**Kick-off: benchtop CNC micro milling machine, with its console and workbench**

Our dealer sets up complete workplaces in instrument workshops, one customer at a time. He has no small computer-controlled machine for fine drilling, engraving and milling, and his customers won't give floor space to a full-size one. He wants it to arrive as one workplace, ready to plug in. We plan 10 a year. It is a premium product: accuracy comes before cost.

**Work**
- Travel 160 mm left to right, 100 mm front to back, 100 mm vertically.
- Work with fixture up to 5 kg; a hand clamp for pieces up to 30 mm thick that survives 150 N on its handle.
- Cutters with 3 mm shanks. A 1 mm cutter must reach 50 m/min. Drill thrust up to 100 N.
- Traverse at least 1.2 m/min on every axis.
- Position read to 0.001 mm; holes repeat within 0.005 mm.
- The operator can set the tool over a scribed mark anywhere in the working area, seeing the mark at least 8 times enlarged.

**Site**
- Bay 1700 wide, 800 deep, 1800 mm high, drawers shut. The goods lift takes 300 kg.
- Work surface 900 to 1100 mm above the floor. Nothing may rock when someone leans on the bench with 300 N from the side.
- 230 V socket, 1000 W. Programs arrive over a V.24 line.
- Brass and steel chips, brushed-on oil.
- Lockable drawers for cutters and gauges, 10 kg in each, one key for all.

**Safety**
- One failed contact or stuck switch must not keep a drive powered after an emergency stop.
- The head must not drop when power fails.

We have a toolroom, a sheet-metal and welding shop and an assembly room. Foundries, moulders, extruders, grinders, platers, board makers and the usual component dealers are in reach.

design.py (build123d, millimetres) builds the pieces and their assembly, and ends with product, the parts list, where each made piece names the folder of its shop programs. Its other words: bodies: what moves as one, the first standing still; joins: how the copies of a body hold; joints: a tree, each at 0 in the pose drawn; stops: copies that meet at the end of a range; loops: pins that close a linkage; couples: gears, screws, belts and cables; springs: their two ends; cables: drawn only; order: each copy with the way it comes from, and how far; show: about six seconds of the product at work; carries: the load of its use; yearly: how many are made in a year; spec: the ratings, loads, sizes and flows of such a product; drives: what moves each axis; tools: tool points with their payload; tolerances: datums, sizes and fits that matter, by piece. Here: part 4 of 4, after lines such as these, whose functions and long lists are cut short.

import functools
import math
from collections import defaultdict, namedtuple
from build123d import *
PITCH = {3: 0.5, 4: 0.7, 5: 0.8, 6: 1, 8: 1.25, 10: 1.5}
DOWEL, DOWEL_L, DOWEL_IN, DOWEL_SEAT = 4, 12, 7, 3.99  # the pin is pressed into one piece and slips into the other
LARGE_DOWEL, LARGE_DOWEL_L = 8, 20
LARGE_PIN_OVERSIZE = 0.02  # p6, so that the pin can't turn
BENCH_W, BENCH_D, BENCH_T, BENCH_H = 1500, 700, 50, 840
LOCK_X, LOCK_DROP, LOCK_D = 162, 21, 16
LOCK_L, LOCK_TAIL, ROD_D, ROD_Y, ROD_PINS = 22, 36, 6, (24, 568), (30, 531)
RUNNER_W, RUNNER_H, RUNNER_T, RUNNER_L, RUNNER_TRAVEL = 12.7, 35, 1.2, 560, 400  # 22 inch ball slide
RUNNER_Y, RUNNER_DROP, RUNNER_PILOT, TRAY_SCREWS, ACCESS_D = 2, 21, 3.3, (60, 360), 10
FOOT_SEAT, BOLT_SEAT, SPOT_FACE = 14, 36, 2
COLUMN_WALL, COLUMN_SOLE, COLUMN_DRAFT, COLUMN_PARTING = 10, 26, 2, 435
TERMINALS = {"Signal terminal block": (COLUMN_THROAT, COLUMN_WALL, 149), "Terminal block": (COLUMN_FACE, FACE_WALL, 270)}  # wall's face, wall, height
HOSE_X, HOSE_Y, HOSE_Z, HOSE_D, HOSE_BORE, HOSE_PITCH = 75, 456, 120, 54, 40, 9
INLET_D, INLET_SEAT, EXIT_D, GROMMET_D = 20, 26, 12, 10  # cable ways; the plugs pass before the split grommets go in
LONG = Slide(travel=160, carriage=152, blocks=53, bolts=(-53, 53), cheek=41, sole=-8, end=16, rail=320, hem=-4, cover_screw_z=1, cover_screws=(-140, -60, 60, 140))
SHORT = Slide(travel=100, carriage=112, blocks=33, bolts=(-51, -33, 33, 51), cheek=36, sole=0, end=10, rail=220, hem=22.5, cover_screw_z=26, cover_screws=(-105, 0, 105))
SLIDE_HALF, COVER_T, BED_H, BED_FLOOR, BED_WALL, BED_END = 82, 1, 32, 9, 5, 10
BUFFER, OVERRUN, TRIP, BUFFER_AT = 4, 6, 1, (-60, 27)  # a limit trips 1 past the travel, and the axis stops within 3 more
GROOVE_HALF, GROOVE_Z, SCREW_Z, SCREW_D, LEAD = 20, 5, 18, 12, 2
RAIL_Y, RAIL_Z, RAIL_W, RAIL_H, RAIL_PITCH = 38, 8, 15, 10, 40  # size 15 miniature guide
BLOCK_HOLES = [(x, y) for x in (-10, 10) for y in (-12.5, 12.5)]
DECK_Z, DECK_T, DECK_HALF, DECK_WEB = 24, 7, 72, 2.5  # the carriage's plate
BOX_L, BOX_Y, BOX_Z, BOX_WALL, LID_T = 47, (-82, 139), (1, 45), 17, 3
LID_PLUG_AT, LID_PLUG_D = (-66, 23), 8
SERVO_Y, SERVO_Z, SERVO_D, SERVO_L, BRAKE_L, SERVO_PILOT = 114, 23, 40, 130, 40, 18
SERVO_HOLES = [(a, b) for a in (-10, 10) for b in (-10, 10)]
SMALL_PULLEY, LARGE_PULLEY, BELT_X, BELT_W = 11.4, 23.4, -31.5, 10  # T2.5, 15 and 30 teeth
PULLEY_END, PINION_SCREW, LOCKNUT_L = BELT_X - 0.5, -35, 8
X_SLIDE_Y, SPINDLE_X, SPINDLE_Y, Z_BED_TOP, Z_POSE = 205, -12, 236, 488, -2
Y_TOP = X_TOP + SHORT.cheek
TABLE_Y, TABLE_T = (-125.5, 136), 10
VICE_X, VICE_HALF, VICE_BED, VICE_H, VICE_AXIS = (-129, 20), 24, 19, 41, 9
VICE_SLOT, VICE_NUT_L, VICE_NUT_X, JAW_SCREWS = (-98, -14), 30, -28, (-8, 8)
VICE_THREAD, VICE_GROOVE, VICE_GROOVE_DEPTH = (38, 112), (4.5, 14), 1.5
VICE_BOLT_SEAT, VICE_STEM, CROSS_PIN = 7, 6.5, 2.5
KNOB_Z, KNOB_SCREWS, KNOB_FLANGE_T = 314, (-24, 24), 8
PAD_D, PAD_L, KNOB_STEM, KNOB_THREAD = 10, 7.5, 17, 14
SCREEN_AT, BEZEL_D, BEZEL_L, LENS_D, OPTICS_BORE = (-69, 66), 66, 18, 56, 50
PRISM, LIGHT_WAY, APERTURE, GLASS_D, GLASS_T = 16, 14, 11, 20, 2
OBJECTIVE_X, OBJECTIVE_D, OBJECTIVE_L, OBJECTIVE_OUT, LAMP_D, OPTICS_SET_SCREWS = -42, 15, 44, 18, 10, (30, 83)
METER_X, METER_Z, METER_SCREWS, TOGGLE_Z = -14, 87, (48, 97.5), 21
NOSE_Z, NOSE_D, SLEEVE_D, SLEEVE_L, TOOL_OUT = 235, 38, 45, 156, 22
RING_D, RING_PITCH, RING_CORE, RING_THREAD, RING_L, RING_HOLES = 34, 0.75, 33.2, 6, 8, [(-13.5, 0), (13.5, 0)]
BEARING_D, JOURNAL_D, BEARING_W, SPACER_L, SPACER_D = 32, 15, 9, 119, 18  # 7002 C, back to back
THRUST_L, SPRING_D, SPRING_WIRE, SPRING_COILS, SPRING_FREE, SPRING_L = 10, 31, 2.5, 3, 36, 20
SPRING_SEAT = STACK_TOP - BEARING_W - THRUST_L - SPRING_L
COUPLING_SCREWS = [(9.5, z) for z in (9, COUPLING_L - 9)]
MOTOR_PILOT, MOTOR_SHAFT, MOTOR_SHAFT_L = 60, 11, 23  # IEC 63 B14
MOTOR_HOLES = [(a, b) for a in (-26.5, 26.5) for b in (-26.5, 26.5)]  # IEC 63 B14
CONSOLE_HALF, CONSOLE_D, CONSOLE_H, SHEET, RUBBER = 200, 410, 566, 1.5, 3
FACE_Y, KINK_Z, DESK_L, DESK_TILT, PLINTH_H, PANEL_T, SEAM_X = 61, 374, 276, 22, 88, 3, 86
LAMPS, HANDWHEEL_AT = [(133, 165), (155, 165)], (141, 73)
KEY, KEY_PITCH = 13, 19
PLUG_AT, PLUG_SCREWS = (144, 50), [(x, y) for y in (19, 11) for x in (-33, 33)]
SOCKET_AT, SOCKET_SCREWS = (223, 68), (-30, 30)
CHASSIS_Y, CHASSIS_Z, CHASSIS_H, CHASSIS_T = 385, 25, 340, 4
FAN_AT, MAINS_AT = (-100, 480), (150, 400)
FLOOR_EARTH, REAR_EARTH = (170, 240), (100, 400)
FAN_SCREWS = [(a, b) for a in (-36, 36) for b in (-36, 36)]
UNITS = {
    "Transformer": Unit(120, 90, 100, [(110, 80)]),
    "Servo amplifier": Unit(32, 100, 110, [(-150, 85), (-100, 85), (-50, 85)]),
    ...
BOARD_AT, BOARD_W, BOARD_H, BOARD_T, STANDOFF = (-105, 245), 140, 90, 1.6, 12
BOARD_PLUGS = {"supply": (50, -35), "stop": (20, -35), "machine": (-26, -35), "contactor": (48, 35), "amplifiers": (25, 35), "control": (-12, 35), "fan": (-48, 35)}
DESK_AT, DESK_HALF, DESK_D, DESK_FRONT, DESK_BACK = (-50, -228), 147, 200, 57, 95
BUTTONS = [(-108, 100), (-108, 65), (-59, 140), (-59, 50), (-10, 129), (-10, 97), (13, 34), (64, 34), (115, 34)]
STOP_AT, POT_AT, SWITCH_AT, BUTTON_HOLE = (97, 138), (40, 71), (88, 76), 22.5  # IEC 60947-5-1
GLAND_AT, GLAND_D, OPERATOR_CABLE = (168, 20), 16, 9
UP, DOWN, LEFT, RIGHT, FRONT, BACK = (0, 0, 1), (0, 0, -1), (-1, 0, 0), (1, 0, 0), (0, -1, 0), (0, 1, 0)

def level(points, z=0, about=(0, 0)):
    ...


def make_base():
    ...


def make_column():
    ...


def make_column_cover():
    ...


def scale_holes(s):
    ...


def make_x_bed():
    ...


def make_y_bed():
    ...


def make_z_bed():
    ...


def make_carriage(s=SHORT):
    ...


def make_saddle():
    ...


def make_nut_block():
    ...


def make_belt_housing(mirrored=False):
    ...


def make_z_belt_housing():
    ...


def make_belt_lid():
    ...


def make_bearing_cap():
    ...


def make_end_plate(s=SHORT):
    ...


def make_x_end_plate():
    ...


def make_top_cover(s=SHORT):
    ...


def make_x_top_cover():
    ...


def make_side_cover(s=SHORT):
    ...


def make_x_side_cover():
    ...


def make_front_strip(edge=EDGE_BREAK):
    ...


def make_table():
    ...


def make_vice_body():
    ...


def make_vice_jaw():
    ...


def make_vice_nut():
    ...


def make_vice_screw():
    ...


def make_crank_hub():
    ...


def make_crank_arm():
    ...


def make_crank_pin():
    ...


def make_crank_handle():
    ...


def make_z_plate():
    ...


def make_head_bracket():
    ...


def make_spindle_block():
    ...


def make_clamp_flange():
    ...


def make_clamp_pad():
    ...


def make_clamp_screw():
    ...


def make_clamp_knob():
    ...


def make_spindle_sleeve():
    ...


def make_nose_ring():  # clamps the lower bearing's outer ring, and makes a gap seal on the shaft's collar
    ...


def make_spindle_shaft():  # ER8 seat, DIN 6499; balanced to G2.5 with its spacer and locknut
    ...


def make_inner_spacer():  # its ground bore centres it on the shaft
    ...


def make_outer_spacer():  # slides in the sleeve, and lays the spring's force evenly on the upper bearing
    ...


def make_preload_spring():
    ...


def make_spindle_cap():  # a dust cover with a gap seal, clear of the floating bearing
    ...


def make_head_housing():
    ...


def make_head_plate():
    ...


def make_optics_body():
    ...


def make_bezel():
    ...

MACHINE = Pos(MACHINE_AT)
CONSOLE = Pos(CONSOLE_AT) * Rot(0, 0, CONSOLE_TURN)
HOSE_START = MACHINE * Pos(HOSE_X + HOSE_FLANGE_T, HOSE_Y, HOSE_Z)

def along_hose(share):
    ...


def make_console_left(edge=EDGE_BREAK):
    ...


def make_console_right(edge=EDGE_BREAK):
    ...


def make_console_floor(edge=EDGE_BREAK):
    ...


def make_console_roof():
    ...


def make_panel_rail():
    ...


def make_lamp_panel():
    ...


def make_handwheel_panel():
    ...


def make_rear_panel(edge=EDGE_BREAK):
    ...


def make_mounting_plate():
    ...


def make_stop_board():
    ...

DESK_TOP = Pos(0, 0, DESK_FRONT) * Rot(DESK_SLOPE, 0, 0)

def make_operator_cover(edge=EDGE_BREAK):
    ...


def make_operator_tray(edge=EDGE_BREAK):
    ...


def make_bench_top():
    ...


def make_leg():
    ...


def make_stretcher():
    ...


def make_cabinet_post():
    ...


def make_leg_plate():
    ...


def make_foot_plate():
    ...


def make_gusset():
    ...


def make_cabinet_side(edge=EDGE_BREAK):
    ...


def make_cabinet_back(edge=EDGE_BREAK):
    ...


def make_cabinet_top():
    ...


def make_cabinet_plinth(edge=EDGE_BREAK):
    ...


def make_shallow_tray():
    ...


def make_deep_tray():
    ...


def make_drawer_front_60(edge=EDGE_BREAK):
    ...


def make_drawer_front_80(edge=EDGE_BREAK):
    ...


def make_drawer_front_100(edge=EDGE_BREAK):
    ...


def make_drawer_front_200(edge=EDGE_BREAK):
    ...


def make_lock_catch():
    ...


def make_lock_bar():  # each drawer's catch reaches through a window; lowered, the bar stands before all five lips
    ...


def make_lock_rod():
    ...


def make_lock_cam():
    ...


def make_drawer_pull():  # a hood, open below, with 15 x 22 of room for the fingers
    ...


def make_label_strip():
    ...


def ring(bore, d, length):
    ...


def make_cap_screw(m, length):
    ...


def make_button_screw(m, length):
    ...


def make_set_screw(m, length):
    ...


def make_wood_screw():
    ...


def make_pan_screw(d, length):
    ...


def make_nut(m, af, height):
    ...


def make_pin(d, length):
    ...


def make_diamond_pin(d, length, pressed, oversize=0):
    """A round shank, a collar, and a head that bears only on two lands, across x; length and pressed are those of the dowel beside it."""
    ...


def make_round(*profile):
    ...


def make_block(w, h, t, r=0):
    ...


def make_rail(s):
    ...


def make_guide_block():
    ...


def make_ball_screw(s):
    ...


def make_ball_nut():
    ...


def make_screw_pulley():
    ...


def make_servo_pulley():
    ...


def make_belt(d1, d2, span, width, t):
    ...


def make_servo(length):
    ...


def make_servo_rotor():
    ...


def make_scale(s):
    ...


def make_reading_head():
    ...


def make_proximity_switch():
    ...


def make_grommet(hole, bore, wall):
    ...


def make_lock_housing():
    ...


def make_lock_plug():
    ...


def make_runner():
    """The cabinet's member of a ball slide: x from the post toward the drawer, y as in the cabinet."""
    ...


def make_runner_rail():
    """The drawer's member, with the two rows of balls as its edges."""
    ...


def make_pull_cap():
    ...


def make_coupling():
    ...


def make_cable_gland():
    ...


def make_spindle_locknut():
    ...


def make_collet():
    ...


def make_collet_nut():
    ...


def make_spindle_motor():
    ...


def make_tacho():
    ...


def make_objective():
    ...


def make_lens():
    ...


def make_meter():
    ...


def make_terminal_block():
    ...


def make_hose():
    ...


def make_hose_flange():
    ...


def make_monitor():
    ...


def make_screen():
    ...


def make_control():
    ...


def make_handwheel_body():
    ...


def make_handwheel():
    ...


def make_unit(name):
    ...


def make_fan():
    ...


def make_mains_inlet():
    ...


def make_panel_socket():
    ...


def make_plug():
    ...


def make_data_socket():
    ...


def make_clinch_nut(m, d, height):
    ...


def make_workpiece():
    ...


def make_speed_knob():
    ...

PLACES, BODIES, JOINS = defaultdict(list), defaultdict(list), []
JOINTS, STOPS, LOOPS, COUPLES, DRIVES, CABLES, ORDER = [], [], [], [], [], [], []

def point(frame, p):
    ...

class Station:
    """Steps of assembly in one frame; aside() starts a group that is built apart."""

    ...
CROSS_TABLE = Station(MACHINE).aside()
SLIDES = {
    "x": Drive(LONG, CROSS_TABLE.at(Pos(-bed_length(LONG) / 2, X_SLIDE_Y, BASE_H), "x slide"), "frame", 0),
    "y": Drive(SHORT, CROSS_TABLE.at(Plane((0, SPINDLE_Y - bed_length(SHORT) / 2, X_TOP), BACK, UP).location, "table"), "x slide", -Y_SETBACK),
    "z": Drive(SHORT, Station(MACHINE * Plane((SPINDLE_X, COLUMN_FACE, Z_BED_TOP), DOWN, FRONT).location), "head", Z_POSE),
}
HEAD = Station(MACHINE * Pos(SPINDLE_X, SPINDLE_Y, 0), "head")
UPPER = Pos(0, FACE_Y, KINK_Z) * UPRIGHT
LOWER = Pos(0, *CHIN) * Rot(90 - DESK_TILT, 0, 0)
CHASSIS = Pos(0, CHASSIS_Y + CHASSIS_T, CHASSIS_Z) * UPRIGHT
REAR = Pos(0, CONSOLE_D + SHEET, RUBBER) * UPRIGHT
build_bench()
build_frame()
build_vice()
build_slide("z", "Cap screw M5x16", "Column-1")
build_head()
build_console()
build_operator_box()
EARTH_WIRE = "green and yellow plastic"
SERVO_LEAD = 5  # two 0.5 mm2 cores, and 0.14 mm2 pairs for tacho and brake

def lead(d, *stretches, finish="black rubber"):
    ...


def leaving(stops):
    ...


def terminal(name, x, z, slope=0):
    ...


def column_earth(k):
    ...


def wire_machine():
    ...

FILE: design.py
def wire_console():
    frame, console, control, upper, chassis, rear = (Station(place) for place in (MACHINE, CONSOLE, CONSOLE * LOWER, CONSOLE * UPPER, CONSOLE * CHASSIS, CONSOLE * REAR))

    def unit(name, x=0, y=0, k=0):
        (a, b), face = UNITS[name].places[k], UNITS[name].d + CHASSIS_T
        return chassis.via(((a + x, b + y, 125), DOWN), ((a + x, b + y, face), DOWN))

    def board(plug, rise=0):
        at = level([BOARD_PLUGS[plug]], 0, BOARD_AT)[0][:2]
        return chassis.via(((*at, 115), DOWN), ((*at, STANDOFF + BOARD_T + rise), DOWN))

    socket = lambda x, y: control.via(((x, y, -145), UP), ((x, y, -130), UP))
    mains = lambda x, y: rear.via(((MAINS_AT[0] + x, MAINS_AT[1] + y, 145), DOWN), ((MAINS_AT[0] + x, MAINS_AT[1] + y, 30), DOWN))
    earth = lambda k: unit("Earth bar", y=30 - 20 * k)
    plug = lambda x: console.via(((PLUG_AT[0] + x, 120, PLUG_AT[1]), FRONT), ((PLUG_AT[0] + x, 12, PLUG_AT[1]), FRONT))
    signal, power = (functools.partial(terminal, name) for name in TERMINALS)
    trunk = [
        *[(SERVO_LEAD, power(8 * k + 4, -4, -1), unit("Servo amplifier", y=10, k=k)) for k in range(3)], (7, power(29, 4, -1), unit("Contactor", 12, 0, 1)),
        (3, column_earth(0), earth(3)),
        *[(4.5, signal(10 * k - 4, 3), socket(-130 + 30 * k, 150)) for k in range(3)], (6, signal(26, 3), board("machine", 6)),
    ]
    for k, (d, start, end) in enumerate(trunk):
        a, b = (12 * f(2 * math.pi * (k + 1) / len(trunk)) for f in (math.cos, math.sin))
        bend = ((48, HOSE_Y + a, HOSE_Z + 70), DOWN) if k < 5 else ((42, HOSE_Y + a + 22, HOSE_Z + b + 12), (1, -0.8, -0.6))
        start = leaving(start) + frame.via(bend, ((HOSE_X - 10, HOSE_Y + a, HOSE_Z + b), RIGHT))
        lead(d, start, *[Station(HOSE_START * along_hose(n / 4)).via(((0, a, b), RIGHT)) for n in (0, 1, 2, 3, 4.1)], end, finish=EARTH_WIRE if d == 3 else "grey rubber")
    stud = lambda station, at, z: station.via(((at[0] + 4.5, at[1], z + 50), DOWN), ((at[0] + 4.5, at[1], z + 1.5), DOWN))
    for k, start in enumerate((mains(6, -15), stud(rear, REAR_EARTH, SHEET), stud(console, FLOOR_EARTH, RUBBER + SHEET))):
        lead(3, leaving(start), earth(k), finish=EARTH_WIRE)
    links = [
        (6, mains(-6, -15), unit("Contactor", y=20)), (5, mains(-6, -5), unit("Power supply", y=35)), (5, mains(-6, 5), socket(50, 230)),
        (6, unit("Contactor", y=-20), unit("Contactor", y=20, k=1)), (5, unit("Contactor", 0, -20, 1), unit("Transformer", 20, 30)),
        (7, unit("Contactor", -14, -20, 1), unit("Spindle controller", y=40)), (5, unit("Contactor", 14, -20, 1), unit("Braking resistor", y=25)),
        *[(3, board("amplifiers"), unit("Servo amplifier", y=24, k=k)) for k in range(3)], (4, board("contactor"), unit("Contactor", -12, 0, 1)),
        *[(4, unit("Transformer", -40 + 15 * k, -30), unit("Servo amplifier", y=-35, k=k)) for k in range(3)],
        *[(4, socket(-150 + 50 * k, 110), unit("Servo amplifier", y=38, k=k)) for k in range(3)],
        (4, socket(5, 90), unit("Spindle controller", y=-15)), (4, unit("Power supply", y=-30), board("supply")), (3, board("contactor"), unit("Contactor")),
        (4, board("control", 6), socket(-100, 220)), (4, board("stop", 6), plug(10)), (6, socket(50, 60), plug(-10)),
        (3, socket(50, 120), control.via(((*HANDWHEEL_AT, -140), UP), ((*HANDWHEEL_AT, PANEL_T - 30), UP))),
        (4, socket(50, 90), console.via(((CONSOLE_HALF - 30, *SOCKET_AT), RIGHT), ((CONSOLE_HALF, *SOCKET_AT), RIGHT))),
        (5, socket(30, 240), console.via(((30, 250, KINK_Z + 17), UP))),
        *[(3, board(name), upper.via(((at[0], -10, -190), BACK), ((*at, -90), UP), ((*at, PANEL_T - 18), UP))) for name, at in zip(("fan", "contactor"), LAMPS)],
    ]
    for d, start, end in links:
        lead(d, leaving(start), end)
    lead(5, rear.via(((MAINS_AT[0], MAINS_AT[1] + 15, 30), UP)), upper.via(((30, 60, -240), UP)))
    at = level([BOARD_PLUGS["fan"]], STANDOFF + BOARD_T, BOARD_AT)[0]
    lead(3, chassis.via((at, UP), ((at[0], at[1] + 40, 45), BACK)), rear.via(((FAN_AT[0], FAN_AT[1] - 40, 20), BACK)))
    bench = Station(Pos(0, 0, BENCH_H))
    loop = bench.via((490, 238, 45), (542, 388, 45), (598, 540, 45), (646, 580, 45), (692, 495, 42), (704, 378, 25), (660, 240, 14), (580, 196, 6), (480, 174, 6), (400, 186, 10))
    box = console.at(Pos(*DESK_AT, 0))
    inside = box.via(((DESK_HALF + 22, *GLAND_AT), LEFT), ((DESK_HALF - 12, *GLAND_AT), LEFT)) + box.at(DESK_TOP).via(((*STOP_AT, -30), UP))
    lead(OPERATOR_CABLE, console.via(((PLUG_AT[0] + 61, -18, PLUG_AT[1]), RIGHT)), loop, inside, finish="#c8c8bc plastic")


def wire_operator_box():
    """The cable ends at the emergency stop, and a loom runs on from control to control."""
    top = Station(CONSOLE * Pos(*DESK_AT, 0) * DESK_TOP)
    chain = [(STOP_AT[0], STOP_AT[1] - 8, -30), (*SWITCH_AT, -14 - SHEET), (*POT_AT, -12 - SHEET), *level([BUTTONS[k] for k in (8, 7, 6, 3, 1, 0, 2, 4, 5)], -30)]
    for (x0, y0, z0), (x1, y1, z1) in zip(chain, chain[1:]):
        lead(3, top.via(((x0 - 3, y0, z0), DOWN), (((x0 + x1) / 2, (y0 + y1) / 2, -44), (x1 - x0, y1 - y0, 0)), ((x1 + 3, y1, z1), UP)))


wire_machine()
wire_console()
wire_operator_box()


def tapped(points, way, d, depth, pitch=None, male=False):
    return [{"male": male, "d": d, "pitch": pitch or PITCH[d], "from": list(p), "to": list(Vector(p) + Vector(way) * depth)} for p in points]


def threaded(z0, z1, d, pitch=None, male=True):
    return tapped([(0, 0, z0)], UP, d, z1 - z0, pitch, male)


def made(name, material, finish, **more):
    return {name: {"folder": name.lower().replace(" ", "_"), "material": material, "finish": finish, **more}}


def bought(name, sold_as, finish=None, grams=None, **more):
    return {name: {"bought": sold_as, **({"finish": finish} if finish else {}), **({"grams": grams} if grams else {}), **more}}


def copies(name, piece):
    return [place * piece for place in PLACES[name]]


LIGHT, DARK, BLACK, BENCH = "#dcdcd0 paint", "#3c3f39 paint", "#1d1f1b paint", "#292b26 paint"
IRON, ALU, ALU_SHEET, SHEET_STEEL, STEEL = "cast iron", "aluminium 6061-T6", "aluminium 5052-H32", "steel DC01", "mild steel S235"
C45, CASE_STEEL, STAINLESS, BRASS, ACETAL = "steel C45", "case-hardening steel 16MnCr5", "stainless steel 304", "brass C360", "acetal (POM)"
SERVO = "DC servo motor 48 V 3.2 A 0.18 Nm with tachogenerator"
BRAKE_SERVO = SERVO + " and 24 V 0.5 Nm spring brake"
SPINDLE_MOTOR = "high-speed DC motor 180 V 300 W 20000 rpm with tachogenerator, flange IEC 63 B14, plain shaft 11 x 23"
CONTROL, MONITOR = "three-axis CNC control with keyboard, 230 V 45 W", "9 inch CRT monitor, 230 V 25 W"
HANDWHEEL, BUTTON, STOP = "electronic handwheel encoder with detents, 5 V", "push button 22 mm, 24 V", "emergency stop button 22 mm, latching, 2 NC"
PLUG, POTENTIOMETER = "30-pole rectangular connector pair, keyed and latching, with side-entry hood", "potentiometer 10 k, 270 degrees, shaft 4"
LOCK, RUNNER = "central cylinder lock 16, half turn, with a socket for a 6 mm rod", "ball-bearing drawer slide 12.7 x 35 x 560, travel 400, 35 kg a pair, with end stops"
OBJECTIVE = "projecting telephoto objective 2.5 x, working distance 170, image 127 behind its front"
SERVO_SPAN = math.hypot(SERVO_Y, SERVO_Z - SCREW_Z)

if __name__ == "__main__":
    assembly = Compound(children=[
        *copies("Base", make_base()),  # Base
        *copies("Column", make_column()),  # Column
        *copies("Column cover", make_column_cover()),  # Column cover
        *copies("X bed", make_x_bed()),  # X bed
        *copies("Y bed", make_y_bed()),  # Y bed
        *copies("Z bed", make_z_bed()),  # Z bed
        *copies("Saddle", make_saddle()),  # Saddle
        *copies("Carriage", make_carriage()),  # Carriage
        *copies("Nut block", make_nut_block()),  # Nut block
        *copies("Belt housing", make_belt_housing()),  # Belt housing
        *copies("Z belt housing", make_z_belt_housing()),  # Z belt housing
        *copies("Belt lid", make_belt_lid()),  # Belt lid
        *copies("Bearing cap", make_bearing_cap()),  # Bearing cap
        *copies("End plate", make_end_plate()),  # End plate
        *copies("X end plate", make_x_end_plate()),  # X end plate
        *copies("Top cover", make_top_cover()),  # Top cover
        *copies("X top cover", make_x_top_cover()),  # X top cover
        *copies("Side cover", make_side_cover()),  # Side cover
        *copies("X side cover", make_x_side_cover()),  # X side cover
        *copies("Front strip", make_front_strip()),  # Front strip
        *copies("Table", make_table()),  # Table
        *copies("Vice body", make_vice_body()),  # Vice body
        *copies("Vice jaw", make_vice_jaw()),  # Vice jaw
        *copies("Vice nut", make_vice_nut()),  # Vice nut
        *copies("Vice screw", make_vice_screw()),  # Vice screw
        *copies("Crank hub", make_crank_hub()),  # Crank hub
        *copies("Crank arm", make_crank_arm()),  # Crank arm
        *copies("Crank pin", make_crank_pin()),  # Crank pin
        *copies("Crank handle", make_crank_handle()),  # Crank handle
        *copies("Z plate", make_z_plate()),  # Z plate
        *copies("Head bracket", make_head_bracket()),  # Head bracket
        *copies("Spindle block", make_spindle_block()),  # Spindle block
        *copies("Clamp flange", make_clamp_flange()),  # Clamp flange
        *copies("Clamp pad", make_clamp_pad()),  # Clamp pad
        *copies("Clamp screw", make_clamp_screw()),  # Clamp screw
        *copies("Clamp knob", make_clamp_knob()),  # Clamp knob
        *copies("Spindle sleeve", make_spindle_sleeve()),  # Spindle sleeve
        *copies("Nose ring", make_nose_ring()),  # Nose ring
        *copies("Spindle shaft", make_spindle_shaft()),  # Spindle shaft
        *copies("Inner spacer", make_inner_spacer()),  # Inner spacer
        *copies("Outer spacer", make_outer_spacer()),  # Outer spacer
        *copies("Preload spring", make_preload_spring()),  # Preload spring
        *copies("Spindle cap", make_spindle_cap()),  # Spindle cap
        *copies("Head housing", make_head_housing()),  # Head housing
        *copies("Head plate", make_head_plate()),  # Head plate
        *copies("Optics body", make_optics_body()),  # Optics body
        *copies("Bezel", make_bezel()),  # Bezel
        *copies("Console left", make_console_left()),  # Console left
        *copies("Console right", make_console_right()),  # Console right
        *copies("Console floor", make_console_floor()),  # Console floor
        *copies("Console roof", make_console_roof()),  # Console roof
        *copies("Rear panel", make_rear_panel()),  # Rear panel
        *copies("Operator cover", make_operator_cover()),  # Operator cover
        *copies("Operator tray", make_operator_tray()),  # Operator tray
        *copies("Panel rail", make_panel_rail()),  # Panel rail
        *copies("Lamp panel", make_lamp_panel()),  # Lamp panel
        *copies("Handwheel panel", make_handwheel_panel()),  # Handwheel panel
        *copies("Mounting plate", make_mounting_plate()),  # Mounting plate
        *copies("Stop board", make_stop_board()),  # Stop board
        *copies("Bench top", make_bench_top()),  # Bench top
        *copies("Leg", make_leg()),  # Leg
        *copies("Stretcher", make_stretcher()),  # Stretcher
        *copies("Leg plate", make_leg_plate()),  # Leg plate
        *copies("Foot plate", make_foot_plate()),  # Foot plate
        *copies("Gusset", make_gusset()),  # Gusset
        *copies("Cabinet post", make_cabinet_post()),  # Cabinet post
        *copies("Lock catch", make_lock_catch()),  # Lock catch
        *copies("Lock bar", make_lock_bar()),  # Lock bar
        *copies("Lock rod", make_lock_rod()),  # Lock rod
        *copies("Lock cam", make_lock_cam()),  # Lock cam
        *copies("Cabinet side", make_cabinet_side()),  # Cabinet side
        *copies("Cabinet back", make_cabinet_back()),  # Cabinet back
        *copies("Cabinet top", make_cabinet_top()),  # Cabinet top
        *copies("Cabinet plinth", make_cabinet_plinth()),  # Cabinet plinth
        *copies("Shallow tray", make_shallow_tray()),  # Shallow tray
        *copies("Deep tray", make_deep_tray()),  # Deep tray
        *copies("Drawer front 60", make_drawer_front_60()),  # Drawer front 60
        *copies("Drawer front 80", make_drawer_front_80()),  # Drawer front 80
        *copies("Drawer front 100", make_drawer_front_100()),  # Drawer front 100
        *copies("Drawer front 200", make_drawer_front_200()),  # Drawer front 200
        *copies("Drawer pull", make_drawer_pull()),  # Drawer pull
        *copies("Label strip", make_label_strip()),  # Label strip
        *copies("X guide rail", make_rail(LONG)),  # X guide rail
        *copies("X guide block", make_guide_block()),  # X guide block
        *copies("X ball screw", make_ball_screw(LONG)),  # X ball screw
        *copies("X ball nut", make_ball_nut()),  # X ball nut
        *copies("X glass scale", make_scale(LONG)),  # X glass scale
        *copies("Guide rail", make_rail(SHORT)),  # Guide rail
        *copies("Guide block", make_guide_block()),  # Guide block
        *copies("Ball screw", make_ball_screw(SHORT)),  # Ball screw
        *copies("Ball nut", make_ball_nut()),  # Ball nut
        *copies("Glass scale", make_scale(SHORT)),  # Glass scale
        *copies("Reading head", make_reading_head()),  # Reading head
        *copies("Proximity switch", make_proximity_switch()),  # Proximity switch
        *copies("Buffer", make_round((8, 0), (7, BUFFER))),  # Buffer
        *copies("Bearing 708 inner", ring(8, 12.5, 7)),  # Bearing 708 inner
        *copies("Bearing 708 outer", ring(12.56, 22, 7)),  # Bearing 708 outer
        *copies("Bearing 626 inner", ring(6, 10.2, 6)),  # Bearing 626 inner
        *copies("Bearing 626 outer", ring(10.26, 19, 6)),  # Bearing 626 outer
        *copies("Bearing 7002 inner", ring(15, 20.4, 9)),  # Bearing 7002 inner
        *copies("Bearing 7002 outer", ring(20.46, 32, 9)),  # Bearing 7002 outer
        *copies("Screw pulley", make_screw_pulley()),  # Screw pulley
        *copies("Servo pulley", make_servo_pulley()),  # Servo pulley
        *copies("Timing belt", make_belt(LARGE_PULLEY, SMALL_PULLEY, SERVO_SPAN, BELT_W, 0.6)),  # Timing belt
        *copies("Key 2x2x8", make_block(2, 2, 8)),  # Key 2x2x8
        *copies("Servo", make_servo(SERVO_L)),  # Servo
        *copies("Servo rotor", make_servo_rotor()),  # Servo rotor
        *copies("Brake servo", make_servo(SERVO_L + BRAKE_L)),  # Brake servo
        *copies("Brake servo rotor", make_servo_rotor()),  # Brake servo rotor
        *copies("Machine foot", make_round((9, -30), (10, -29.5), (10, -FOOT_SEAT), (30, -FOOT_SEAT), (36, -5), (36, 0))),  # Machine foot
        *copies("Workpiece", make_workpiece()),  # Workpiece
        *copies("Spring pin 2.5x14", make_pin(CROSS_PIN, 14)),  # Spring pin 2.5x14
        *copies("Spindle locknut", make_spindle_locknut()),  # Spindle locknut
        *copies("Collet", make_collet()),  # Collet
        *copies("Collet nut", make_collet_nut()),  # Collet nut
        *copies("End mill", make_round((1, -TOOL_OUT), (1, -19), (3, -16), (3, 10))),  # End mill
        *copies("Spindle motor", make_spindle_motor()),  # Spindle motor
        *copies("Spindle motor rotor", make_round((MOTOR_SHAFT - 1, -MOTOR_SHAFT_L), (MOTOR_SHAFT, 0.5 - MOTOR_SHAFT_L), (MOTOR_SHAFT, 39.05), (40, 39.05), (40, 110.95), (MOTOR_SHAFT, 110.95), (MOTOR_SHAFT, 149))),  # Spindle motor rotor
        *copies("Tachogenerator", make_tacho()),  # Tachogenerator
        *copies("Tacho screw", make_round((6.5, 0), (6.5, 4), (4, 5))),  # Tacho screw
        *copies("Coupling", make_coupling()),  # Coupling
        *copies("Objective", make_objective()),  # Objective
        *copies("Objective lens", make_round((APERTURE, 1 - OBJECTIVE_OUT), (APERTURE, 5 - OBJECTIVE_OUT))),  # Objective lens
        *copies("Prism", make_block(OBJECTIVE_X - SCREEN_AT[0] + PRISM, PRISM, PRISM)),  # Prism
        *copies("Ground glass", make_round((GLASS_D - 0.1, 0), (GLASS_D - 0.1, GLASS_T))),  # Ground glass
        *copies("Lamp", make_round((LAMP_D, -14), (LAMP_D, 0), (12, 0), (12, 3))),  # Lamp
        *copies("Screen lens", make_lens()),  # Screen lens
        *copies("Speed meter", make_meter()),  # Speed meter
        *copies("Toggle switch", make_round((12, -14), (12, 0), (6, 0), (6, 7), (2.5, 7), (3.2, 16))),  # Toggle switch
        *copies("Terminal block", make_terminal_block()),  # Terminal block
        *copies("Signal terminal block", make_terminal_block()),  # Signal terminal block
        *copies("Hose", make_hose()),  # Hose
        *copies("Hose flange", make_hose_flange()),  # Hose flange
        *copies("Monitor", make_monitor()),  # Monitor
        *copies("Picture tube", make_screen()),  # Picture tube
        *copies("Monitor knob", make_round((15, 0), (13, 12))),  # Monitor knob
        *copies("Control", make_control()),  # Control
        *copies("Light key", make_block(KEY, KEY, 3, 1)),  # Light key
        *copies("Pilot light", make_round((5, 0), (5, 1), (3, 2))),  # Pilot light
        *copies("Control knob", make_round((22, 0), (22, 3), (18, 4), (16, 14))),  # Control knob
        *copies("Axis display", make_block(114, 27, 1)),  # Axis display
        *copies("Entry display", make_block(77, 19, 1)),  # Entry display
        *copies("Signal lamp", make_round((8, -18), (8, 0), (11, 0), (11, 2), (6, 5))),  # Signal lamp
        *copies("Handwheel encoder", make_handwheel_body()),  # Handwheel encoder
        *copies("Handwheel", make_handwheel()),  # Handwheel
        *copies("Transformer", make_unit("Transformer")),  # Transformer
        *copies("Servo amplifier", make_unit("Servo amplifier")),  # Servo amplifier
        *copies("Spindle controller", make_unit("Spindle controller")),  # Spindle controller
        *copies("Power supply", make_unit("Power supply")),  # Power supply
        *copies("Contactor", make_unit("Contactor")),  # Contactor
        *copies("Braking resistor", make_unit("Braking resistor")),  # Braking resistor
        *copies("Earth bar", make_unit("Earth bar")),  # Earth bar
        *copies("Fan", make_fan()),  # Fan
        *copies("Mains inlet", make_mains_inlet()),  # Mains inlet
        *copies("Earth lug", ring(4.3, 9, 1)),  # Earth lug
        *copies("Push button", make_round((22, -30), (22, 0), (29, 0), (29, 12), (27, 14))),  # Push button
        *copies("Button cap", make_round((24, 14), (24, 16), (21, 17))),  # Button cap
        *copies("Emergency stop", make_round((22, -30), (22, 0), (29, 0), (29, 12), (27, 14))),  # Emergency stop
        *copies("Mushroom cap", make_round((18, 14), (18, 18), (36, 18), (36, 24), (26, 28))),  # Mushroom cap
        *copies("Potentiometer shaft", make_round((4, -8), (4, 20))),  # Potentiometer shaft
        *copies("Potentiometer", make_round((17, -12), (17, 0), (6, 0), (6, 5), (4.06, 5), (4.06, -8))),  # Potentiometer
        *copies("Speed knob", make_speed_knob()),  # Speed knob
        *copies("Cable gland", make_cable_gland()),  # Cable gland
        *copies("Panel socket", make_panel_socket()),  # Panel socket
        *copies("Plug", make_plug()),  # Plug
        *copies("Plug sleeve", make_round((13, 0), (11, 31))),  # Plug sleeve
        *copies("Plug button", make_round((11.9, 0), (11.9, 3), (9, 4))),  # Plug button
        *copies("Cabinet lock", make_lock_housing()),  # Cabinet lock
        *copies("Lock plug", make_lock_plug()),  # Lock plug
        *copies("Runner", make_runner()),  # Runner
        *copies("Runner rail", make_runner_rail()),  # Runner rail
        *copies("Pull cap", make_pull_cap()),  # Pull cap
        *copies("Lock nut M16", make_nut(LOCK_D, 20, 3)),  # Lock nut M16
        *copies("Gland nut", make_nut(GLAND_D, 20, 4)),  # Gland nut
        *copies("Ring nut M22", ring(22, 28, 5)),  # Ring nut M22
        *copies("Panel nut M6", make_nut(6, 9, 2)),  # Panel nut M6
        *copies("Locknut M8", make_nut(8, 13, 4)),  # Locknut M8
        *copies("Nut M4", make_nut(4, 7, 3.2)),  # Nut M4
        *copies("Rubber foot", make_round((20, 0), (16.8, RUBBER))),  # Rubber foot
        *copies("Standoff M3x12", ring(3, 4.2, STANDOFF)),  # Standoff M3x12
        *copies("Dowel 4x12", make_pin(DOWEL, DOWEL_L)),  # Dowel 4x12
        *copies("Dowel 8x20", make_pin(8, 20)),  # Dowel 8x20
        *copies("Diamond pin 4x12", make_diamond_pin(DOWEL, DOWEL_L, DOWEL_IN)),  # Diamond pin 4x12
        *copies("Diamond pin 8x20", make_diamond_pin(LARGE_DOWEL, LARGE_DOWEL_L, LARGE_DOWEL_L / 2, LARGE_PIN_OVERSIZE)),  # Diamond pin 8x20
        *copies("Cap screw M3x6", make_cap_screw(3, 6)),  # Cap screw M3x6
        *copies("Cap screw M3x12", make_cap_screw(3, 12)),  # Cap screw M3x12
        *copies("Cap screw M3x25", make_cap_screw(3, 25)),  # Cap screw M3x25
        *copies("Cap screw M4x12", make_cap_screw(4, 12)),  # Cap screw M4x12
        *copies("Cap screw M4x16", make_cap_screw(4, 16)),  # Cap screw M4x16
        *copies("Cap screw M5x12", make_cap_screw(5, 12)),  # Cap screw M5x12
        *copies("Cap screw M5x16", make_cap_screw(5, 16)),  # Cap screw M5x16
        *copies("Cap screw M5x20", make_cap_screw(5, 20)),  # Cap screw M5x20
        *copies("Cap screw M5x35", make_cap_screw(5, 35)),  # Cap screw M5x35
        *copies("Cap screw M6x25", make_cap_screw(6, 25)),  # Cap screw M6x25
        *copies("Cap screw M8x30", make_cap_screw(8, 30)),  # Cap screw M8x30
        *copies("Cap screw M10x45", make_cap_screw(10, 45)),  # Cap screw M10x45
        *copies("Button screw M3x6", make_button_screw(3, 6)),  # Button screw M3x6
        *copies("Button screw M3x8", make_button_screw(3, 8)),  # Button screw M3x8
        *copies("Button screw M4x8", make_button_screw(4, 8)),  # Button screw M4x8
        *copies("Button screw M4x12", make_button_screw(4, 12)),  # Button screw M4x12
        *copies("Button screw M4x16", make_button_screw(4, 16)),  # Button screw M4x16
        *copies("Black screw M3x8", make_button_screw(3, 8)),  # Black screw M3x8
        *copies("Set screw M3x4", make_set_screw(3, 4)),  # Set screw M3x4
        *copies("Set screw M4x16", make_set_screw(4, 16)),  # Set screw M4x16
        *copies("Wood screw 6x35", make_wood_screw()),  # Wood screw 6x35
        *copies("Pan screw 5.5x25", make_pan_screw(5.5, 25)),  # Pan screw 5.5x25
        *copies("Pan screw 4.2x9.5", make_pan_screw(4.2, 9.5)),  # Pan screw 4.2x9.5
        *copies("Data socket", make_data_socket()),  # Data socket
        *copies("Toothed washer M4", ring(4.3, 8, 0.5)),  # Toothed washer M4
        *copies("Clinch nut M4", make_clinch_nut(4, 7.9, 2)),  # Clinch nut M4
        *copies("Clinch nut M3", make_clinch_nut(3, 6.3, 1.5)),  # Clinch nut M3
        *copies("Washer M3", ring(3.2, 7, 0.5)),  # Washer M3
        *copies("Screw locknut", ring(8, 16, LOCKNUT_L)),  # Screw locknut
        *copies("Grommet 12x9", make_grommet(EXIT_D, 9, BED_WALL)),  # Grommet 12x9
        *copies("Grommet 20x11", make_grommet(INLET_D, 11, COLUMN_WALL)),  # Grommet 20x11
        *copies("Grommet 20x9", make_grommet(INLET_D, 9, COLUMN_WALL)),  # Grommet 20x9
        *copies("Grommet 10x6", make_grommet(GROMMET_D, 6, 10)),  # Grommet 10x6
        *copies("Blanking plug", make_round((LID_PLUG_D - 1, -LID_T), (LID_PLUG_D + 0.3, 1 - LID_T), (LID_PLUG_D + 0.3, 0), (11, 0), (9, 1.5))),  # Blanking plug
    ])

product = {
    "name": "10/16 benchtop CNC micro milling machine",
    "yearly": 10,
    "pieces": {
        **made("Base", IRON, LIGHT),
        **made("Column", IRON, LIGHT),
        **made("Column cover", SHEET_STEEL, LIGHT),
        **made("X bed", IRON, "steel"),
        **made("Y bed", IRON, DARK),
        **made("Z bed", IRON, DARK),
        **made("Saddle", IRON, "steel"),
        **made("Carriage", IRON, "steel"),
        **made("Nut block", C45, "blackened steel"),
        **made("Belt housing", ALU, DARK),
        **made("Z belt housing", ALU, DARK),
        **made("Belt lid", ALU_SHEET, DARK),
        **made("Bearing cap", STEEL, "blackened steel"),
        **made("End plate", ALU, DARK),
        **made("X end plate", ALU, DARK),
        **made("Top cover", SHEET_STEEL, BLACK),
        **made("X top cover", STAINLESS, "stainless steel"),
        **made("Side cover", SHEET_STEEL, DARK),
        **made("X side cover", STAINLESS, "stainless steel"),
        **made("Front strip", SHEET_STEEL, DARK),
        **made("Table", IRON, "steel"),
        **made("Vice body", C45, "steel"),
        **made("Vice jaw", C45, "steel"),
        **made("Vice nut", "phosphor bronze", "bronze", threads=tapped([(-VICE_NUT_L / 2, 0, VICE_AXIS)], RIGHT, 8, VICE_NUT_L)),
        **made("Vice screw", "alloy steel 42CrMo4", "steel", threads=threaded(*VICE_THREAD, 8)),
        **made("Crank hub", C45, "chrome"),
        **made("Crank arm", C45, "chrome"),
        **made("Crank pin", C45, "chrome"),
        **made("Crank handle", ACETAL, "black plastic"),
        **made("Z plate", IRON, DARK),
        **made("Head bracket", IRON, "steel"),
        **made("Spindle block", IRON, DARK),
        **made("Clamp flange", STEEL, "blackened steel", threads=threaded(0, KNOB_FLANGE_T, 8, male=False)),
        **made("Clamp pad", BRASS, "brass"),

        **made("Clamp screw", C45, "chrome", threads=threaded(0, KNOB_THREAD, 8)),
        **made("Clamp knob", ACETAL, "black plastic"),
        **made("Spindle sleeve", "alloy steel 42CrMo4", "steel", threads=threaded(0, RING_THREAD + 0.5, RING_D, RING_PITCH, male=False)),
        **made("Nose ring", C45, "steel", threads=threaded(0, RING_THREAD, RING_D, RING_PITCH)),
        **made("Spindle shaft", CASE_STEEL, "steel"),
        **made("Inner spacer", C45, "steel"),
        **made("Outer spacer", C45, "steel"),
        **made("Preload spring", "spring steel", "steel"),
        **made("Spindle cap", C45, "blackened steel"),
        **made("Head housing", ALU, DARK),
        **made("Head plate", ALU_SHEET, DARK),
        **made("Optics body", ALU, BLACK),
        **made("Bezel", ALU, BLACK),
        **made("Console left", SHEET_STEEL, LIGHT),
        **made("Console right", SHEET_STEEL, LIGHT),
        **made("Console floor", SHEET_STEEL, LIGHT),
        **made("Console roof", SHEET_STEEL, LIGHT),
        **made("Rear panel", SHEET_STEEL, LIGHT),
        **made("Operator cover", SHEET_STEEL, LIGHT),
        **made("Operator tray", SHEET_STEEL, LIGHT),
        **made("Panel rail", STEEL, LIGHT),
        **made("Lamp panel", ALU_SHEET, DARK),
        **made("Handwheel panel", ALU_SHEET, DARK),
        **made("Mounting plate", "galvanised steel DX51D", "zinc steel"),
        **made("Stop board", "FR4", "green plastic"),
        **made("Bench top", "plywood", "#35372f paint"),
        **made("Leg", STEEL, BENCH),
        **made("Stretcher", STEEL, BENCH),
        **made("Leg plate", STEEL, BENCH),
        **made("Foot plate", STEEL, BENCH),
        **made("Gusset", STEEL, BENCH),
        **made("Cabinet post", STEEL, BENCH),
        **made("Lock catch", STEEL, BENCH),
        **made("Lock bar", STEEL, "zinc steel"),
        **made("Lock rod", STEEL, "zinc steel"),
        **made("Lock cam", BRASS, "brass"),
        **made("Cabinet side", SHEET_STEEL, BENCH),
        **made("Cabinet back", SHEET_STEEL, BENCH),
        **made("Cabinet top", SHEET_STEEL, BENCH),
        **made("Cabinet plinth", SHEET_STEEL, BENCH),
        **made("Shallow tray", SHEET_STEEL, BENCH),
        **made("Deep tray", SHEET_STEEL, BENCH),
        **made("Drawer front 60", SHEET_STEEL, BENCH),
        **made("Drawer front 80", SHEET_STEEL, BENCH),
        **made("Drawer front 100", SHEET_STEEL, BENCH),
        **made("Drawer front 200", SHEET_STEEL, BENCH),
        **made("Drawer pull", "aluminium 6063-T6", "aluminium"),
        **made("Label strip", ALU_SHEET, "aluminium"),
        **bought("X guide rail", "miniature linear guide MGN15C, rail 320", "steel", 340),
        **bought("X guide block", "miniature linear guide MGN15C, rail 320", "steel", 59, threads=tapped(level(BLOCK_HOLES, DECK_Z - RAIL_Z), DOWN, 3, 4)),
        **bought("X ball screw", "ground ball screw 12 x 2, 400 long, with preloaded nut", "steel", 330, threads=threaded(PULLEY_END - LOCKNUT_L - 1, PULLEY_END + 2, 8, 0.75)),
        **bought("X ball nut", "ground ball screw 12 x 2, 400 long, with preloaded nut", "steel", 60),
        **bought("X glass scale", "glass scale on steel carrier, measuring length 172", "steel", 120, threads=tapped([(x, 0, 0) for x, _ in scale_holes(LONG)], DOWN, 3, 5)),
        **bought("Guide rail", "miniature linear guide MGN15C, rail 220", "steel", 230),
        **bought("Guide block", "miniature linear guide MGN15C, rail 220", "steel", 59, threads=tapped(level(BLOCK_HOLES, DECK_Z - RAIL_Z), DOWN, 3, 4)),
        **bought("Ball screw", "ground ball screw 12 x 2, 300 long, with preloaded nut", "steel", 240, threads=threaded(PULLEY_END - LOCKNUT_L - 1, PULLEY_END + 2, 8, 0.75)),
        **bought("Ball nut", "ground ball screw 12 x 2, 300 long, with preloaded nut", "steel", 60),
        **bought("Glass scale", "glass scale on steel carrier, measuring length 112", "steel", 85, threads=tapped([(x, 0, 0) for x, _ in scale_holes(SHORT)], DOWN, 3, 5)),
        **bought("Reading head", "scale reading head 5 V, 0.5 um", "black plastic", 15),
        **bought("Proximity switch", "inductive proximity switch 24 V PNP, normally open, 2 mm reach, 0.7 V drop, slotted foot", "#d08020 plastic", 6),
        **bought("Buffer", "self-adhesive rubber buffer 8 x 4", "black rubber", 1, material="rubber"),
        **bought("Bearing 708 inner", "angular contact ball bearing 708 C, 8 x 22 x 7", "steel", 4),
        **bought("Bearing 708 outer", "angular contact ball bearing 708 C, 8 x 22 x 7", "steel", 8),
        **bought("Bearing 626 inner", "BEARING 626"),
        **bought("Bearing 626 outer", "BEARING 626"),
        **bought("Bearing 7002 inner", "sealed spindle ball bearing 7002 C 2RZ P4, 15 x 32 x 9", "steel", 10),
        **bought("Bearing 7002 outer", "sealed spindle ball bearing 7002 C 2RZ P4, 15 x 32 x 9", "steel", 20),
        **bought("Screw pulley", "timing pulley T2.5, 30 teeth, bore 8 with keyway", "aluminium", 12),
        **bought("Servo pulley", "timing pulley T2.5, 15 teeth, bore 6", "aluminium", 5, threads=tapped([(0, 7.5, PINION_SCREW)], FRONT, 3, 4.5)),
        **bought("Timing belt", "timing belt 10 T2.5 x 285", "black rubber", 3, material="rubber"),
        **bought("Key 2x2x8", "parallel key DIN 6885 2 x 2 x 8", "steel", 0.3),
        **bought("Servo", SERVO, BLACK, 480, threads=tapped(level(SERVO_HOLES), UP, 3, 10)),
        **bought("Servo rotor", SERVO, "steel", 150),
        **bought("Brake servo", BRAKE_SERVO, BLACK, 680, threads=tapped(level(SERVO_HOLES), UP, 3, 10)),
        **bought("Brake servo rotor", BRAKE_SERVO, "steel", 160),
        **bought("Machine foot", "machine foot M10 with elastomer pad", "steel", 90, threads=threaded(-30, -FOOT_SEAT, 10)),
        **bought("Workpiece", "brass workpiece 5 x 32 x 25", "brass", 34, prop=True),
        **bought("Spring pin 2.5x14", "spring pin ISO 8752 2.5 x 14", "steel", 0.3),
        **bought("Spindle locknut", "precision locknut M15 x 1, clamping face 20", "blackened steel", 15, threads=threaded(0, 7, JOURNAL_D, 1, male=False)),
        **bought("Collet", "spring collet ER8, 3 mm", "steel", 3),
        **bought("Collet nut", "collet nut ER8 mini", "steel", 3, threads=threaded(-10, -4, 10, 0.75, male=False)),
        **bought("End mill", "carbide end mill 1 mm, shank 3", "steel", 2),
        **bought("Spindle motor", SPINDLE_MOTOR, LIGHT, 3000, threads=tapped(level(MOTOR_HOLES), UP, 5, 10)),
        **bought("Spindle motor rotor", SPINDLE_MOTOR, "steel", 700),
        **bought("Tachogenerator", SPINDLE_MOTOR, BLACK, 550),
        **bought("Tacho screw", SPINDLE_MOTOR, "zinc steel", 1),
        **bought("Coupling", "double disc coupling 28 x 84 with clamping hubs, bores 10 and 11, 1.5 Nm, balanced for 25000 rpm", "aluminium", 75, threads=tapped([(x, 0.5, z) for x, z in COUPLING_SCREWS], BACK, 3, 9)),
        **bought("Objective", OBJECTIVE, "blackened steel", 45),
        **bought("Objective lens", OBJECTIVE, "clear", 1, material="glass"),
        **bought("Prism", "deflecting prism 16 with beam splitter, offset 27", "clear", 27, material="glass"),
        **bought("Ground glass", "ground glass 20 x 2 with cross-hair", "clear", 1.6, material="glass"),
        **bought("Lamp", "lamp 24 V 1 W in a 10 mm holder", "chrome", 5),
        **bought("Screen lens", "biconvex magnifier lens 56, focal length 62", "#8d9088 plastic", 50, material="glass"),
        **bought("Speed meter", "edgewise moving-coil meter 10 V", "white plastic", 25, threads=tapped([(0, z, 0) for z in METER_SCREWS], DOWN, 3, 7)),
        **bought("Toggle switch", "miniature toggle switch 24 V 2 A", "chrome", 5, threads=threaded(0, 7, 6, 0.75)),
        **bought("Terminal block", "pluggable terminal block, 24 poles, 250 V 10 A, keyed", "grey plastic", 100),
        **bought("Signal terminal block", "pluggable signal terminal block in a screening case, 54 poles, 24 V, keyed", "zinc steel", 120),
        **bought("Hose", "corrugated polyamide conduit, nominal size 48", "black plastic", 90, material="PA6"),
        **bought("Hose flange", "conduit flange with retaining clip, nominal size 48", "black plastic", 35, material="PA6"),
        **bought("Monitor", MONITOR, DARK, 3600),
        **bought("Picture tube", MONITOR, "#8a8d82 plastic", 1500),
        **bought("Monitor knob", MONITOR, "black plastic", 3),
        **bought("Control", CONTROL, DARK, 8500),
        **bought("Light key", CONTROL, "#c4c5ba plastic", 1),
        **bought("Pilot light", CONTROL, "white plastic", 0.2),
        **bought("Control knob", CONTROL, "black plastic", 5),
        **bought("Axis display", CONTROL, "#1c1e1a plastic", 10),
        **bought("Entry display", CONTROL, "#1c1e1a plastic", 6),
        **bought("Signal lamp", "signal lamp 24 V 0.5 W, M8", "white plastic", 4, threads=threaded(-18, 0, 8, 0.75)),
        **bought("Handwheel encoder", HANDWHEEL, "aluminium", 120, threads=threaded(-30, 0, 22, 1)),
        **bought("Handwheel", HANDWHEEL, "#84867c paint", 90),
        **bought("Transformer", "transformer 230 V to 48 V DC 500 VA with rectifier and fuse", "grey paint", 6500),
        **bought("Servo amplifier", "DC servo amplifier 48 V 4 A, 8 A peak, with enable input and ready contact", "aluminium", 350),
        **bought("Spindle controller", "four-quadrant DC speed controller 230 V to 180 V 5 A", "aluminium", 600),
        **bought("Power supply", "power supply 230 V to 24 V 2.5 A", "aluminium", 450),
        **bought("Contactor", "contactor 230 V 9 A, 4 make and 2 break contacts, mirror contact, coil 24 V 3 W", "grey plastic", 250),
        **bought("Braking resistor", "braking resistor 33 ohm in an aluminium case, 50 W", "aluminium", 60),
        **bought("Earth bar", "earth terminal bar, 6 screw terminals", "brass", 90),
        **bought("Fan", "fan 80 x 25, 24 V 2 W", "black plastic", 80, threads=tapped(level(FAN_SCREWS), UP, 4, 10)),
        **bought("Mains inlet", "IEC C14 mains inlet with switch and 6.3 A time-lag fuse", "black plastic", 45),
        **bought("Earth lug", "earth ring terminal M4", "brass", 0.4),
        **bought("Push button", BUTTON, "chrome", 40, threads=threaded(-30, 0, 22, 1)),
        **bought("Button cap", BUTTON, "black plastic", 3),
        **bought("Emergency stop", STOP, "chrome", 50, threads=threaded(-30, 0, 22, 1)),
        **bought("Mushroom cap", STOP, "#a03a30 plastic", 10),
        **bought("Potentiometer shaft", POTENTIOMETER, "steel", 3),
        **bought("Potentiometer", POTENTIOMETER, "steel", 12, threads=threaded(0, 5, 6, 0.75)),
        **bought("Speed knob", "knob 15 with a set screw, for a 4 mm shaft", "black plastic", 4, material="ABS", threads=tapped([(0, 7.3, 13)], FRONT, 3, 5.3)),
        **bought("Cable gland", "cable gland M16 x 1.5 with strain relief, clamps 5 to 10 mm", "grey plastic", 7, threads=threaded(-8, 0, GLAND_D, 1.5)),
        **bought("Panel socket", PLUG, "#d0d0c4 plastic", 25, threads=tapped(level(PLUG_SCREWS, -SHEET), DOWN, 3, 5)),
        **bought("Plug", PLUG, "#d0d0c4 plastic", 60),
        **bought("Plug sleeve", PLUG, "dark grey plastic", 4),
        **bought("Plug button", PLUG, "dark grey plastic", 1),
        **bought("Cabinet lock", LOCK, "chrome", 30, threads=threaded(-LOCK_L, 0, LOCK_D, 1)),
        **bought("Lock plug", LOCK, "chrome", 25),
        **bought("Runner", RUNNER, "zinc steel", 280),
        **bought("Runner rail", RUNNER, "zinc steel", 220, threads=tapped([(RUNNER_W, y, 0) for y in TRAY_SCREWS], LEFT, 4, RUNNER_W - 5)),
        **bought("Pull cap", "end cap for a 22 x 24 handle profile", "#d8d8cc plastic", 4, material="ABS"),
        **bought("Lock nut M16", "lock nut M16 x 1", "zinc steel", 4, threads=threaded(0, 3, LOCK_D, 1, male=False)),
        **bought("Gland nut", "gland nut M16 x 1.5", "black plastic", 1.5, threads=threaded(0, 4, GLAND_D, 1.5, male=False)),
        **bought("Ring nut M22", "ring nut M22 x 1", "black plastic", 2, threads=threaded(0, 5, 22, 1, male=False)),
        **bought("Panel nut M6", "panel nut M6 x 0.75", "chrome", 0.7, threads=threaded(0, 2, 6, 0.75, male=False)),
        **bought("Locknut M8", "ISO4035 M8x0.75"),
        **bought("Nut M4", "ISO4032 M4"),
        **bought("Rubber foot", "self-adhesive rubber foot 20 x 3", "black rubber", 1, material="rubber"),
        **bought("Standoff M3x12", "STANDOFF M3x12"),
        **bought("Dowel 4x12", "ISO2338 4x12"),
        **bought("Dowel 8x20", "ISO2338 8x20"),
        **bought("Diamond pin 4x12", "hardened diamond locating pin, shank 4 m6 x 5, collar 5.5 x 1, head 3.98 x 5", "steel", 1),
        **bought("Diamond pin 8x20", "hardened diamond locating pin, shank 8 p6 x 8, collar 9.5 x 1, head 7.98 x 10", "steel", 6),
        **bought("Cap screw M3x6", "ISO4762 M3x6", "blackened steel"),
        **bought("Cap screw M3x12", "ISO4762 M3x12", "blackened steel"),
        **bought("Cap screw M3x25", "ISO4762 M3x25", "blackened steel"),
        **bought("Cap screw M4x12", "ISO4762 M4x12", "blackened steel"),
        **bought("Cap screw M4x16", "ISO4762 M4x16", "blackened steel"),
        **bought("Cap screw M5x12", "ISO4762 M5x12", "blackened steel"),
        **bought("Cap screw M5x16", "ISO4762 M5x16", "blackened steel"),
        **bought("Cap screw M5x20", "ISO4762 M5x20", "blackened steel"),
        **bought("Cap screw M5x35", "ISO4762 M5x35", "blackened steel"),
        **bought("Cap screw M6x25", "ISO4762 M6x25", "blackened steel"),
        **bought("Cap screw M8x30", "ISO4762 M8x30", "blackened steel"),
        **bought("Cap screw M10x45", "ISO4762 M10x45", "blackened steel"),
        **bought("Button screw M3x6", "ISO7380 M3x6", "zinc steel"),
        **bought("Button screw M3x8", "ISO7380 M3x8", "zinc steel"),
        **bought("Button screw M4x8", "ISO7380 M4x8", "zinc steel"),
        **bought("Button screw M4x12", "ISO7380 M4x12"),
        **bought("Button screw M4x16", "ISO7380 M4x16"),
        **bought("Black screw M3x8", "ISO7380 M3x8", "blackened steel"),
        **bought("Set screw M3x4", "ISO4026 M3x4"),
        **bought("Set screw M4x16", "ISO4026 M4x16"),
        **bought("Wood screw 6x35", "WOOD 6x35"),
        **bought("Pan screw 5.5x25", "TAPPING 5.5x25"),
        **bought("Pan screw 4.2x9.5", "TAPPING 4.2x9.5"),
        **bought("Data socket", "V.24 data socket in a surface housing with lid", "#dcdcd0 plastic", 90, threads=tapped([(x, 0, 0) for x in SOCKET_SCREWS], UP, 4, 9)),
        **bought("Toothed washer M4", "toothed lock washer DIN 6798 A 4.3", "zinc steel", 0.1),
        **bought("Clinch nut M4", "CLINCH M4"),
        **bought("Clinch nut M3", "CLINCH M3"),
        **bought("Washer M3", "ISO7089 M3"),
        **bought("Screw locknut", "precision locknut M8 x 0.75 with locking pins", "blackened steel", 10, threads=threaded(0, LOCKNUT_L, 8, 0.75, male=False)),
        **bought("Grommet 12x9", "strain-relief grommet for a 12 mm hole, grips 9 mm", "black rubber", 1, material="rubber"),
        **bought("Grommet 20x11", "split strain-relief grommet for a 20 mm hole, grips 11 mm", "black rubber", 3, material="rubber"),
        **bought("Grommet 20x9", "split strain-relief grommet for a 20 mm hole, grips 9 mm", "black rubber", 3, material="rubber"),
        **bought("Grommet 10x6", "strain-relief grommet for a 10 mm hole, grips 6 mm", "black rubber", 1, material="rubber"),
        **bought("Blanking plug", "blanking plug for an 8 mm hole", "black rubber", 0.4, material="rubber"),
    },
    "bodies": dict(BODIES),
    "joins": JOINS,
    "joints": sorted(JOINTS, key=lambda joint: all(drive["joint"] != joint["name"] for drive in DRIVES)),  # the driven axes first
    "stops": STOPS,
    "loops": LOOPS,
    "couples": COUPLES,
    "springs": [{"copy": "Preload spring-1", **{end: ["head", point(HEAD.frame, (0, 0, NOSE_Z + SPRING_SEAT + z))] for end, z in (("from", 0), ("to", SPRING_L))}}],
    "drives": DRIVES,
    "tools": [
        {"on": "End mill-1", "at": point(HEAD.frame, (0, 0, NOSE_Z - TOOL_OUT)), "payload_kg": 0.05},
        {"on": "Table-1", "at": point(MACHINE, (0, SPINDLE_Y, Y_TOP + TABLE_T)), "payload_kg": 5},
    ],
    # In a trial fit before painting the head is trammed to the table, and each bearing housing is aligned with the nut run up to it.
    # Their pin holes are then drilled and reamed through both pieces, and the outer piece's are eased to a slip fit.
    "tolerances": {"together": [
        ["Head bracket", "Z plate"], ["Belt housing", "X bed"], ["X end plate", "X bed"], ["Belt housing", "Y bed"], ["End plate", "Y bed"],
        ["Z belt housing", "Z bed"], ["End plate", "Z bed"],
    ]},
    "cables": CABLES,
    "order": ORDER,
    "show": [
        {"move": {"z": 45}, "seconds": 0.8},
        {"move": {"x": 70, "y": -75}, "seconds": 1},
        {"move": {"x": -60, "y": -30}, "seconds": 1},
        {"move": {"x": 0, "y": 18, "spindle": 720}, "seconds": 0.7},
        {"move": {"z": -13, "spindle": 2160}, "seconds": 1},
        {"move": {"y": -18, "spindle": 5040}, "seconds": 1.5, "steady": True},
        {"move": {"z": 25, "spindle": 5760}, "seconds": 0.6},
    ],
    "carries": [{"on": ["Table-1"], "newtons": 50}, {"on": ["Deep tray-1"], "newtons": 100}],
    "spec": {"grams": 240000, "volts": 230, "watts": 1000, "loads": [{"joint": "crank", "newtons": 150}]},
}
